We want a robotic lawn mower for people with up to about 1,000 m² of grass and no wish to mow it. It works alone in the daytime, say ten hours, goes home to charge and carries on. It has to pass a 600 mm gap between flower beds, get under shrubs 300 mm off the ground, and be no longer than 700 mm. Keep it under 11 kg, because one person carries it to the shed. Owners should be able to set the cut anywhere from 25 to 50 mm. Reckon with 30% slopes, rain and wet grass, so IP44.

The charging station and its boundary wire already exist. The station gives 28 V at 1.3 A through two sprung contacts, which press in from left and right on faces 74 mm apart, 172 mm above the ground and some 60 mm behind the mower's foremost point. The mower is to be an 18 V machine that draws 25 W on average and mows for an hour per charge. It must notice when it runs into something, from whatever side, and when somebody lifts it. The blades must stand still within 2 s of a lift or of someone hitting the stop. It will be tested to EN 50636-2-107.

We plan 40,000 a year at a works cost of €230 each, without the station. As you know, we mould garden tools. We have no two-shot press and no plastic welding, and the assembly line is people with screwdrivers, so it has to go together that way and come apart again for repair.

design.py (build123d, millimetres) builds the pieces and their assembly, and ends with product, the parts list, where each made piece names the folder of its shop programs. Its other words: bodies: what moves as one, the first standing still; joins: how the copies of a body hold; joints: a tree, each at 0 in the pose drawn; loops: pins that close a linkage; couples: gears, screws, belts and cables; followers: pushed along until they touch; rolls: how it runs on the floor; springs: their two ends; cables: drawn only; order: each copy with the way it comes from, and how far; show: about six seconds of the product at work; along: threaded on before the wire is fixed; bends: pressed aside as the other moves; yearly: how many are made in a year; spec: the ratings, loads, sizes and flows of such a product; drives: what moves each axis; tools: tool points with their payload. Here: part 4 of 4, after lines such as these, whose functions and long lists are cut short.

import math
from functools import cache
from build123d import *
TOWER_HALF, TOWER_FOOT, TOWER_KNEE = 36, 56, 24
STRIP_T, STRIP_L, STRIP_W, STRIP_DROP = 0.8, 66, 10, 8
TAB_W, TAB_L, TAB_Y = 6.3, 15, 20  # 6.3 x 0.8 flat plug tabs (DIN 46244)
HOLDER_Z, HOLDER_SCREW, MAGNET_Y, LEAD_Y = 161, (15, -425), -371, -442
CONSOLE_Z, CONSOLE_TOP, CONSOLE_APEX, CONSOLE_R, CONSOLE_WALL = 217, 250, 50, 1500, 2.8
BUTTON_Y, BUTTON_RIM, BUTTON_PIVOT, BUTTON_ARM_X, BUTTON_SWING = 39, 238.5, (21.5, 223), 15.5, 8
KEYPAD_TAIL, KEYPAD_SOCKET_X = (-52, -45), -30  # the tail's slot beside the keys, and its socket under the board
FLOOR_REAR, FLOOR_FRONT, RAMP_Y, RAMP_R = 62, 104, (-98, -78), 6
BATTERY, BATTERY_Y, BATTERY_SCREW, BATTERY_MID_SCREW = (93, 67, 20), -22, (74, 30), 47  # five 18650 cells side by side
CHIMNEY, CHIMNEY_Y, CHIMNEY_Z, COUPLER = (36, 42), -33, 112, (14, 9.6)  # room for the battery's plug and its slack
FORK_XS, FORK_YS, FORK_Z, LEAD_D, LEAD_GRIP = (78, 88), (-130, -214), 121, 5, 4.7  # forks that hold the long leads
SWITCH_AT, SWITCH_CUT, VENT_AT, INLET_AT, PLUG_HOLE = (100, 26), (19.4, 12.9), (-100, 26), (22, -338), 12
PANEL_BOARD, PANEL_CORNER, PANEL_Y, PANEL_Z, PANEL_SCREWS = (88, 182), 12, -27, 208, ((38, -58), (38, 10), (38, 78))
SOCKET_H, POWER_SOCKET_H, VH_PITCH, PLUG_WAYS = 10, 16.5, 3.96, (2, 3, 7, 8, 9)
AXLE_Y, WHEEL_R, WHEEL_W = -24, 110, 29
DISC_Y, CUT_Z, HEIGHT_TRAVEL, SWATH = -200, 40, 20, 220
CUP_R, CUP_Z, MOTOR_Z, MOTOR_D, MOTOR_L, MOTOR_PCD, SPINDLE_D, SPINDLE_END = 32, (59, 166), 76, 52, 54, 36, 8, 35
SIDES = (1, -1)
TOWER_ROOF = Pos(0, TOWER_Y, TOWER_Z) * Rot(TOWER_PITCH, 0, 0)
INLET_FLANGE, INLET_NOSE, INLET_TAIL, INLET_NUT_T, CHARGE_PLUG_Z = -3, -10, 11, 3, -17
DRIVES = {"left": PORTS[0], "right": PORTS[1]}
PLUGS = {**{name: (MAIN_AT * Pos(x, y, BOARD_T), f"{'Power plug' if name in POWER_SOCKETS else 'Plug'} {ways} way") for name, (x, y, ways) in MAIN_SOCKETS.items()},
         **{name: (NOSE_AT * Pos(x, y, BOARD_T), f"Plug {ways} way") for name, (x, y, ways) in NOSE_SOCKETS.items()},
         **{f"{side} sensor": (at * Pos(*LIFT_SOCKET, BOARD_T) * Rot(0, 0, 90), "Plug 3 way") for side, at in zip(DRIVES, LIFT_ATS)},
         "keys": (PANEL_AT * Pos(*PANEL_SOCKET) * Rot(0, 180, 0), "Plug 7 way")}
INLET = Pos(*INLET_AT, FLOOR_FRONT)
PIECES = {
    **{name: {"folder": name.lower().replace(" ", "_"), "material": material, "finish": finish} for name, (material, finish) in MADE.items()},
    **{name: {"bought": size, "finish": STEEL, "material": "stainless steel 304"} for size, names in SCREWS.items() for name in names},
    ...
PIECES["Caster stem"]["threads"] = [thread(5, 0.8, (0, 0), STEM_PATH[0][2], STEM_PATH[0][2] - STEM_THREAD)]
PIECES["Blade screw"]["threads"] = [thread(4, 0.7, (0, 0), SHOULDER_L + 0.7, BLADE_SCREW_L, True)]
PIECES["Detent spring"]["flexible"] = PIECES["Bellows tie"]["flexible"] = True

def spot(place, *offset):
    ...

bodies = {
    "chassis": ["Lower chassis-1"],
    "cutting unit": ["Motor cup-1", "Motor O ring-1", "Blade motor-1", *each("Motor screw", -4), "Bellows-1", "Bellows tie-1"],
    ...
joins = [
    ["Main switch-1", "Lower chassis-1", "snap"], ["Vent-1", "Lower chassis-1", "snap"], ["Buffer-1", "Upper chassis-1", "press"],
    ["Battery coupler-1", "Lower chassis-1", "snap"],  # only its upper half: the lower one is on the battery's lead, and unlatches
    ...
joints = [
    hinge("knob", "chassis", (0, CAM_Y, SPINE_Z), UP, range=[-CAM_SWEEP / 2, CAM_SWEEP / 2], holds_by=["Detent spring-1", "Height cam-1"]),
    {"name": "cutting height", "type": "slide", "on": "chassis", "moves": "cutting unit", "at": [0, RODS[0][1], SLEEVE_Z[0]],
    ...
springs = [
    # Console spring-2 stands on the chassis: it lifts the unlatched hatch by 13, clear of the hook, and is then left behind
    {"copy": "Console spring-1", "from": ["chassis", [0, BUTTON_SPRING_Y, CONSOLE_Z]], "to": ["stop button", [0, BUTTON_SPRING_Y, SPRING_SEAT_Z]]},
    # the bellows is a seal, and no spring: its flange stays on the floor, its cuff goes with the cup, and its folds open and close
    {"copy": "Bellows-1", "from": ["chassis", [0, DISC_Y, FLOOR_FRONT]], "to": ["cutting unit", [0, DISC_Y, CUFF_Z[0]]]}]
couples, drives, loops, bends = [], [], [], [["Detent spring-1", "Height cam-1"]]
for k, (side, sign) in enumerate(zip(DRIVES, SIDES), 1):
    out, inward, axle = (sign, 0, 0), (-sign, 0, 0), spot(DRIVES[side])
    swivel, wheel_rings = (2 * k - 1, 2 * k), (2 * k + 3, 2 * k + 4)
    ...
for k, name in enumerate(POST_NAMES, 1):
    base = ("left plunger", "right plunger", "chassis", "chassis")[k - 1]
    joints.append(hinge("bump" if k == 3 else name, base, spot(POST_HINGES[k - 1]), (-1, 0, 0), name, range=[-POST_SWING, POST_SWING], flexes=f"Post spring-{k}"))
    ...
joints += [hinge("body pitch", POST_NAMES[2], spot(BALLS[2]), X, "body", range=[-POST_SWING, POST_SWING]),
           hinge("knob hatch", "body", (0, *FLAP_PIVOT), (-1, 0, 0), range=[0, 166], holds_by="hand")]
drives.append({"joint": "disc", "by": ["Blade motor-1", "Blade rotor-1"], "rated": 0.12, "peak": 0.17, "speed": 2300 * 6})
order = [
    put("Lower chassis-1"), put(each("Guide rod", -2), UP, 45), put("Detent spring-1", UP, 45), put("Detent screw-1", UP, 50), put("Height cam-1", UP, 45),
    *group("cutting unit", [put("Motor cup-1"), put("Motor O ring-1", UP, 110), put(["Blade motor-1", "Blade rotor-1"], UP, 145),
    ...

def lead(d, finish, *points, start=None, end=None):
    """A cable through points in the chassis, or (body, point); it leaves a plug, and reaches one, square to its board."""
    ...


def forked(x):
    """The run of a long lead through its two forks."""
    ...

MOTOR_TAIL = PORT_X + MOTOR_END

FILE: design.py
# Rails: battery 18 V (21 V full), 1.4 A in mowing and 7.5 A for a moment if all three motors stall, through the 6.3 A fuse and the main switch;
# charge 28 V 1.3 A from the strips, through a diode to a charger that runs by itself: it wakes a flat pack at 0.13 A, gives 1.3 A up to 21 V, and tapers off;
# 5 V 0.3 A from a step-down converter, fed by battery or strips and off under 15 V, for the motors' Hall sensors, the brakes' gates and the alarm;
# 3.3 V 0.15 A for controller, gyro, display and the other sensors; a coin cell keeps the clock going.
# Each of the three motors has its own 2.5 A three-phase driver and its own shorting brake on the main board, and one 8-core lead for its phases and Hall sensors.
# The 9-core nose lead brings the two front loop coils, the collision sensor and both lift sensors; the rear coil is on the main board. All three coils stand upright.
# The 7-core panel lead brings display, keys, hatch sensor and stop sensor. Neither it nor the nose lead fits a motor's socket.
# Stop, hatch and lift lines are held low while all is well, so a broken core, a dead sensor or a lost magnet stops the mower. Without the controller,
# the stop button or the open hatch resets all three drivers and brakes their motors, and a lift does so for the disc, which stands in 1.5 s.
# The hatch that the button releases stays open, and so keeps the stop until it is shut by hand.
# The magnets of hatch, stop button and plungers turn their south poles to the sensors.
cables = [
    *(lead(5, "black rubber", (side * 38, 24, 128), (side * 22, -2, 115), (side * 29, AXLE_Y + 2, WHEEL_R),
           (side * MOTOR_TAIL, AXLE_Y, WHEEL_R), start=f"{name} motor") for name, side in zip(DRIVES, SIDES)),
    lead(5, "black rubber", (-14, 0, 158), (-12, -90, 182), (-6, -150, 192), ("cutting unit", (0, DISC_Y + 22, 166)), ("cutting unit", (0, DISC_Y + 19, 145)),
         ("cutting unit", (0, DISC_Y + 19, MOTOR_Z + MOTOR_L)), start="blade motor"),
    lead(4, "red rubber", (10, 18, 114), (4, -6, 136), (0, CHIMNEY_Y + 7, 139), (0, CHIMNEY_Y, 130), (0, CHIMNEY_Y, CHIMNEY_Z + 12), start="battery"),
    # the battery's own three-core lead lies in the chimney, long enough to be unplugged with the battery out of its bay
    lead(4, "red rubber", *((x, CHIMNEY_Y + y, z) for x, y, z in ((12.5, 15, FLOOR_REAR + BATTERY[2]), (12.5, 14, 97), (12.5, 0, 107), (12.5, -14, 99),
                                                                   (9, -15, 89), (3, -8, 85), (0, -1, 88), (0, 0, CHIMNEY_Z - 20)))),
    *(lead(2, "red rubber", *(spot(PLUGS["switch"][0], 2 * side, 0, POWER_SOCKET_H + gap) for gap in (0, 4)), (88 + 2.2 * side, 29, 95),
           (SWITCH_AT[0] + 2.5 * side, SWITCH_AT[1], 85), (SWITCH_AT[0] + 2.5 * side, SWITCH_AT[1], FLOOR_REAR + 17)) for side in SIDES),
    lead(0.6, "grey plastic", *((KEYPAD_TAIL[0] + x, KEYPAD_TAIL[1], z) for x, z in ((0, CONSOLE_Z), (0, CONSOLE_Z - 4), (-9, PANEL_Z - 2), (-12, PANEL_Z - 14), (-2, PANEL_Z - 13))),
         *((KEYPAD_SOCKET_X - x, KEYPAD_TAIL[1], PANEL_Z - z) for x, z in ((15, 3), (9, 1), (4, 1)))),
    # its loop lets the lid be lifted and the lead unplugged
    lead(5, "grey rubber", (26, 10, 160), (48, -40, 160), (46, -82, 166), (24, -84, 174), (16, -45, 176), (16, -18, 178), start="panel", end="keys"),
    lead(LEAD_D, "grey rubber", (82, -10, 141), (87, -62, 139), *forked(FORK_XS[1]), (80, -243, 126), (62, -266, 130), (42, -313, 122), (17, -329, 121), start="nose", end="main"),
    lead(4, "grey rubber", (62, -304, 138), (34, -332, 138), start="left sensor", end="left lift"),
    lead(4, "grey rubber", (-62, -304, 138), (-34, -332, 138), start="right sensor", end="right lift"),
    lead(LEAD_D, "black rubber", (74, 16, 131), (72, -24, 139), (77, -66, 136), *forked(FORK_XS[0]), (70, -241, 122), (55, -263, 124), (36, -306, 132),
         (INLET_AT[0] + 1, INLET_AT[1] + 6, 131), *(spot(INLET, 0, 0, INLET_TAIL + gap) for gap in (5, 0)), start="charge"),
    # the body's own lead: it is unplugged under the nose before the body comes off
    lead(LEAD_D, "black rubber", *(spot(INLET, 0, -y, CHARGE_PLUG_Z) for y in (22, 34)), (14, -408, 97), ("body", (2, LEAD_Y + 2, 126)),
         *(("body", (0, LEAD_Y, HOLDER_Z + z)) for z in (-10, 8.5))),
    *(lead(2, finish, ("body", (0, LEAD_Y, HOLDER_Z + 8.5)), ("body", (side * 8, LEAD_Y - 6, HOLDER_Z + 10)), ("body", (side * 19, LEAD_Y - 16, HOLDER_Z + 6)),
           ("body", spot(TOWER_ROOF, side * (TOWER_HALF - STRIP_W + STRIP_T), -TAB_Y, 3 - TAB_L)))
      for side, finish in zip(SIDES, ("red rubber", "black rubber")))]

product = {
    "name": "Robotic lawn mower",
    "yearly": 40000,
    "pieces": PIECES, "bodies": bodies, "joins": joins, "joints": joints, "couples": couples, "loops": loops, "springs": springs, "bends": bends, "drives": drives,
    "followers": [{"joint": "cutting height", "between": ["Motor cup-1", "Height cam-1"], "toward": -1},
                  *({"joint": f"{side} lift", "between": [f"Plunger-{k}", "Upper chassis-1"], "toward": -1} for k, side in enumerate(DRIVES, 1))],
    "rolls": {"along": [0, -1, 0], "wheels": [*([f"{side} wheel", f"Tread-{k}"] for k, side in enumerate(DRIVES, 1)),
                                              *([f"{side} caster", f"Caster tyre-{k}"] for k, side in enumerate(DRIVES, 1))]},
    "tools": [{"on": "Disc-1", "at": [0, DISC_Y, CUT_Z], "payload_kg": 0}],
    "cables": cables, "order": order,
    "show": [
        {"move": {"knob hatch": 100}, "seconds": 0.6},
        {"move": {"knob": -100}, "seconds": 0.8},
        {"move": {"knob hatch": 0}, "seconds": 0.5},
        {"move": {"roll": 700, "disc": -2880}, "seconds": 2, "steady": True},
        {"move": {"bump": 18, "disc": -3240}, "seconds": 0.3, "steady": True},
        {"move": {"bump": 0, "roll": 400, "disc": -4680, "left swivel": 180, "right swivel": 180}, "seconds": 1.2, "steady": True},
        {"move": {"stop button": -BUTTON_SWING}, "seconds": 0.3},
        {"move": {"display hatch": 75}, "seconds": 0.6}],
    "spec": {"size": [510, 630, 250], "grams": 9700, "volts": 18, "watts": 25, "ip": 44, "run_hours": 1},
}
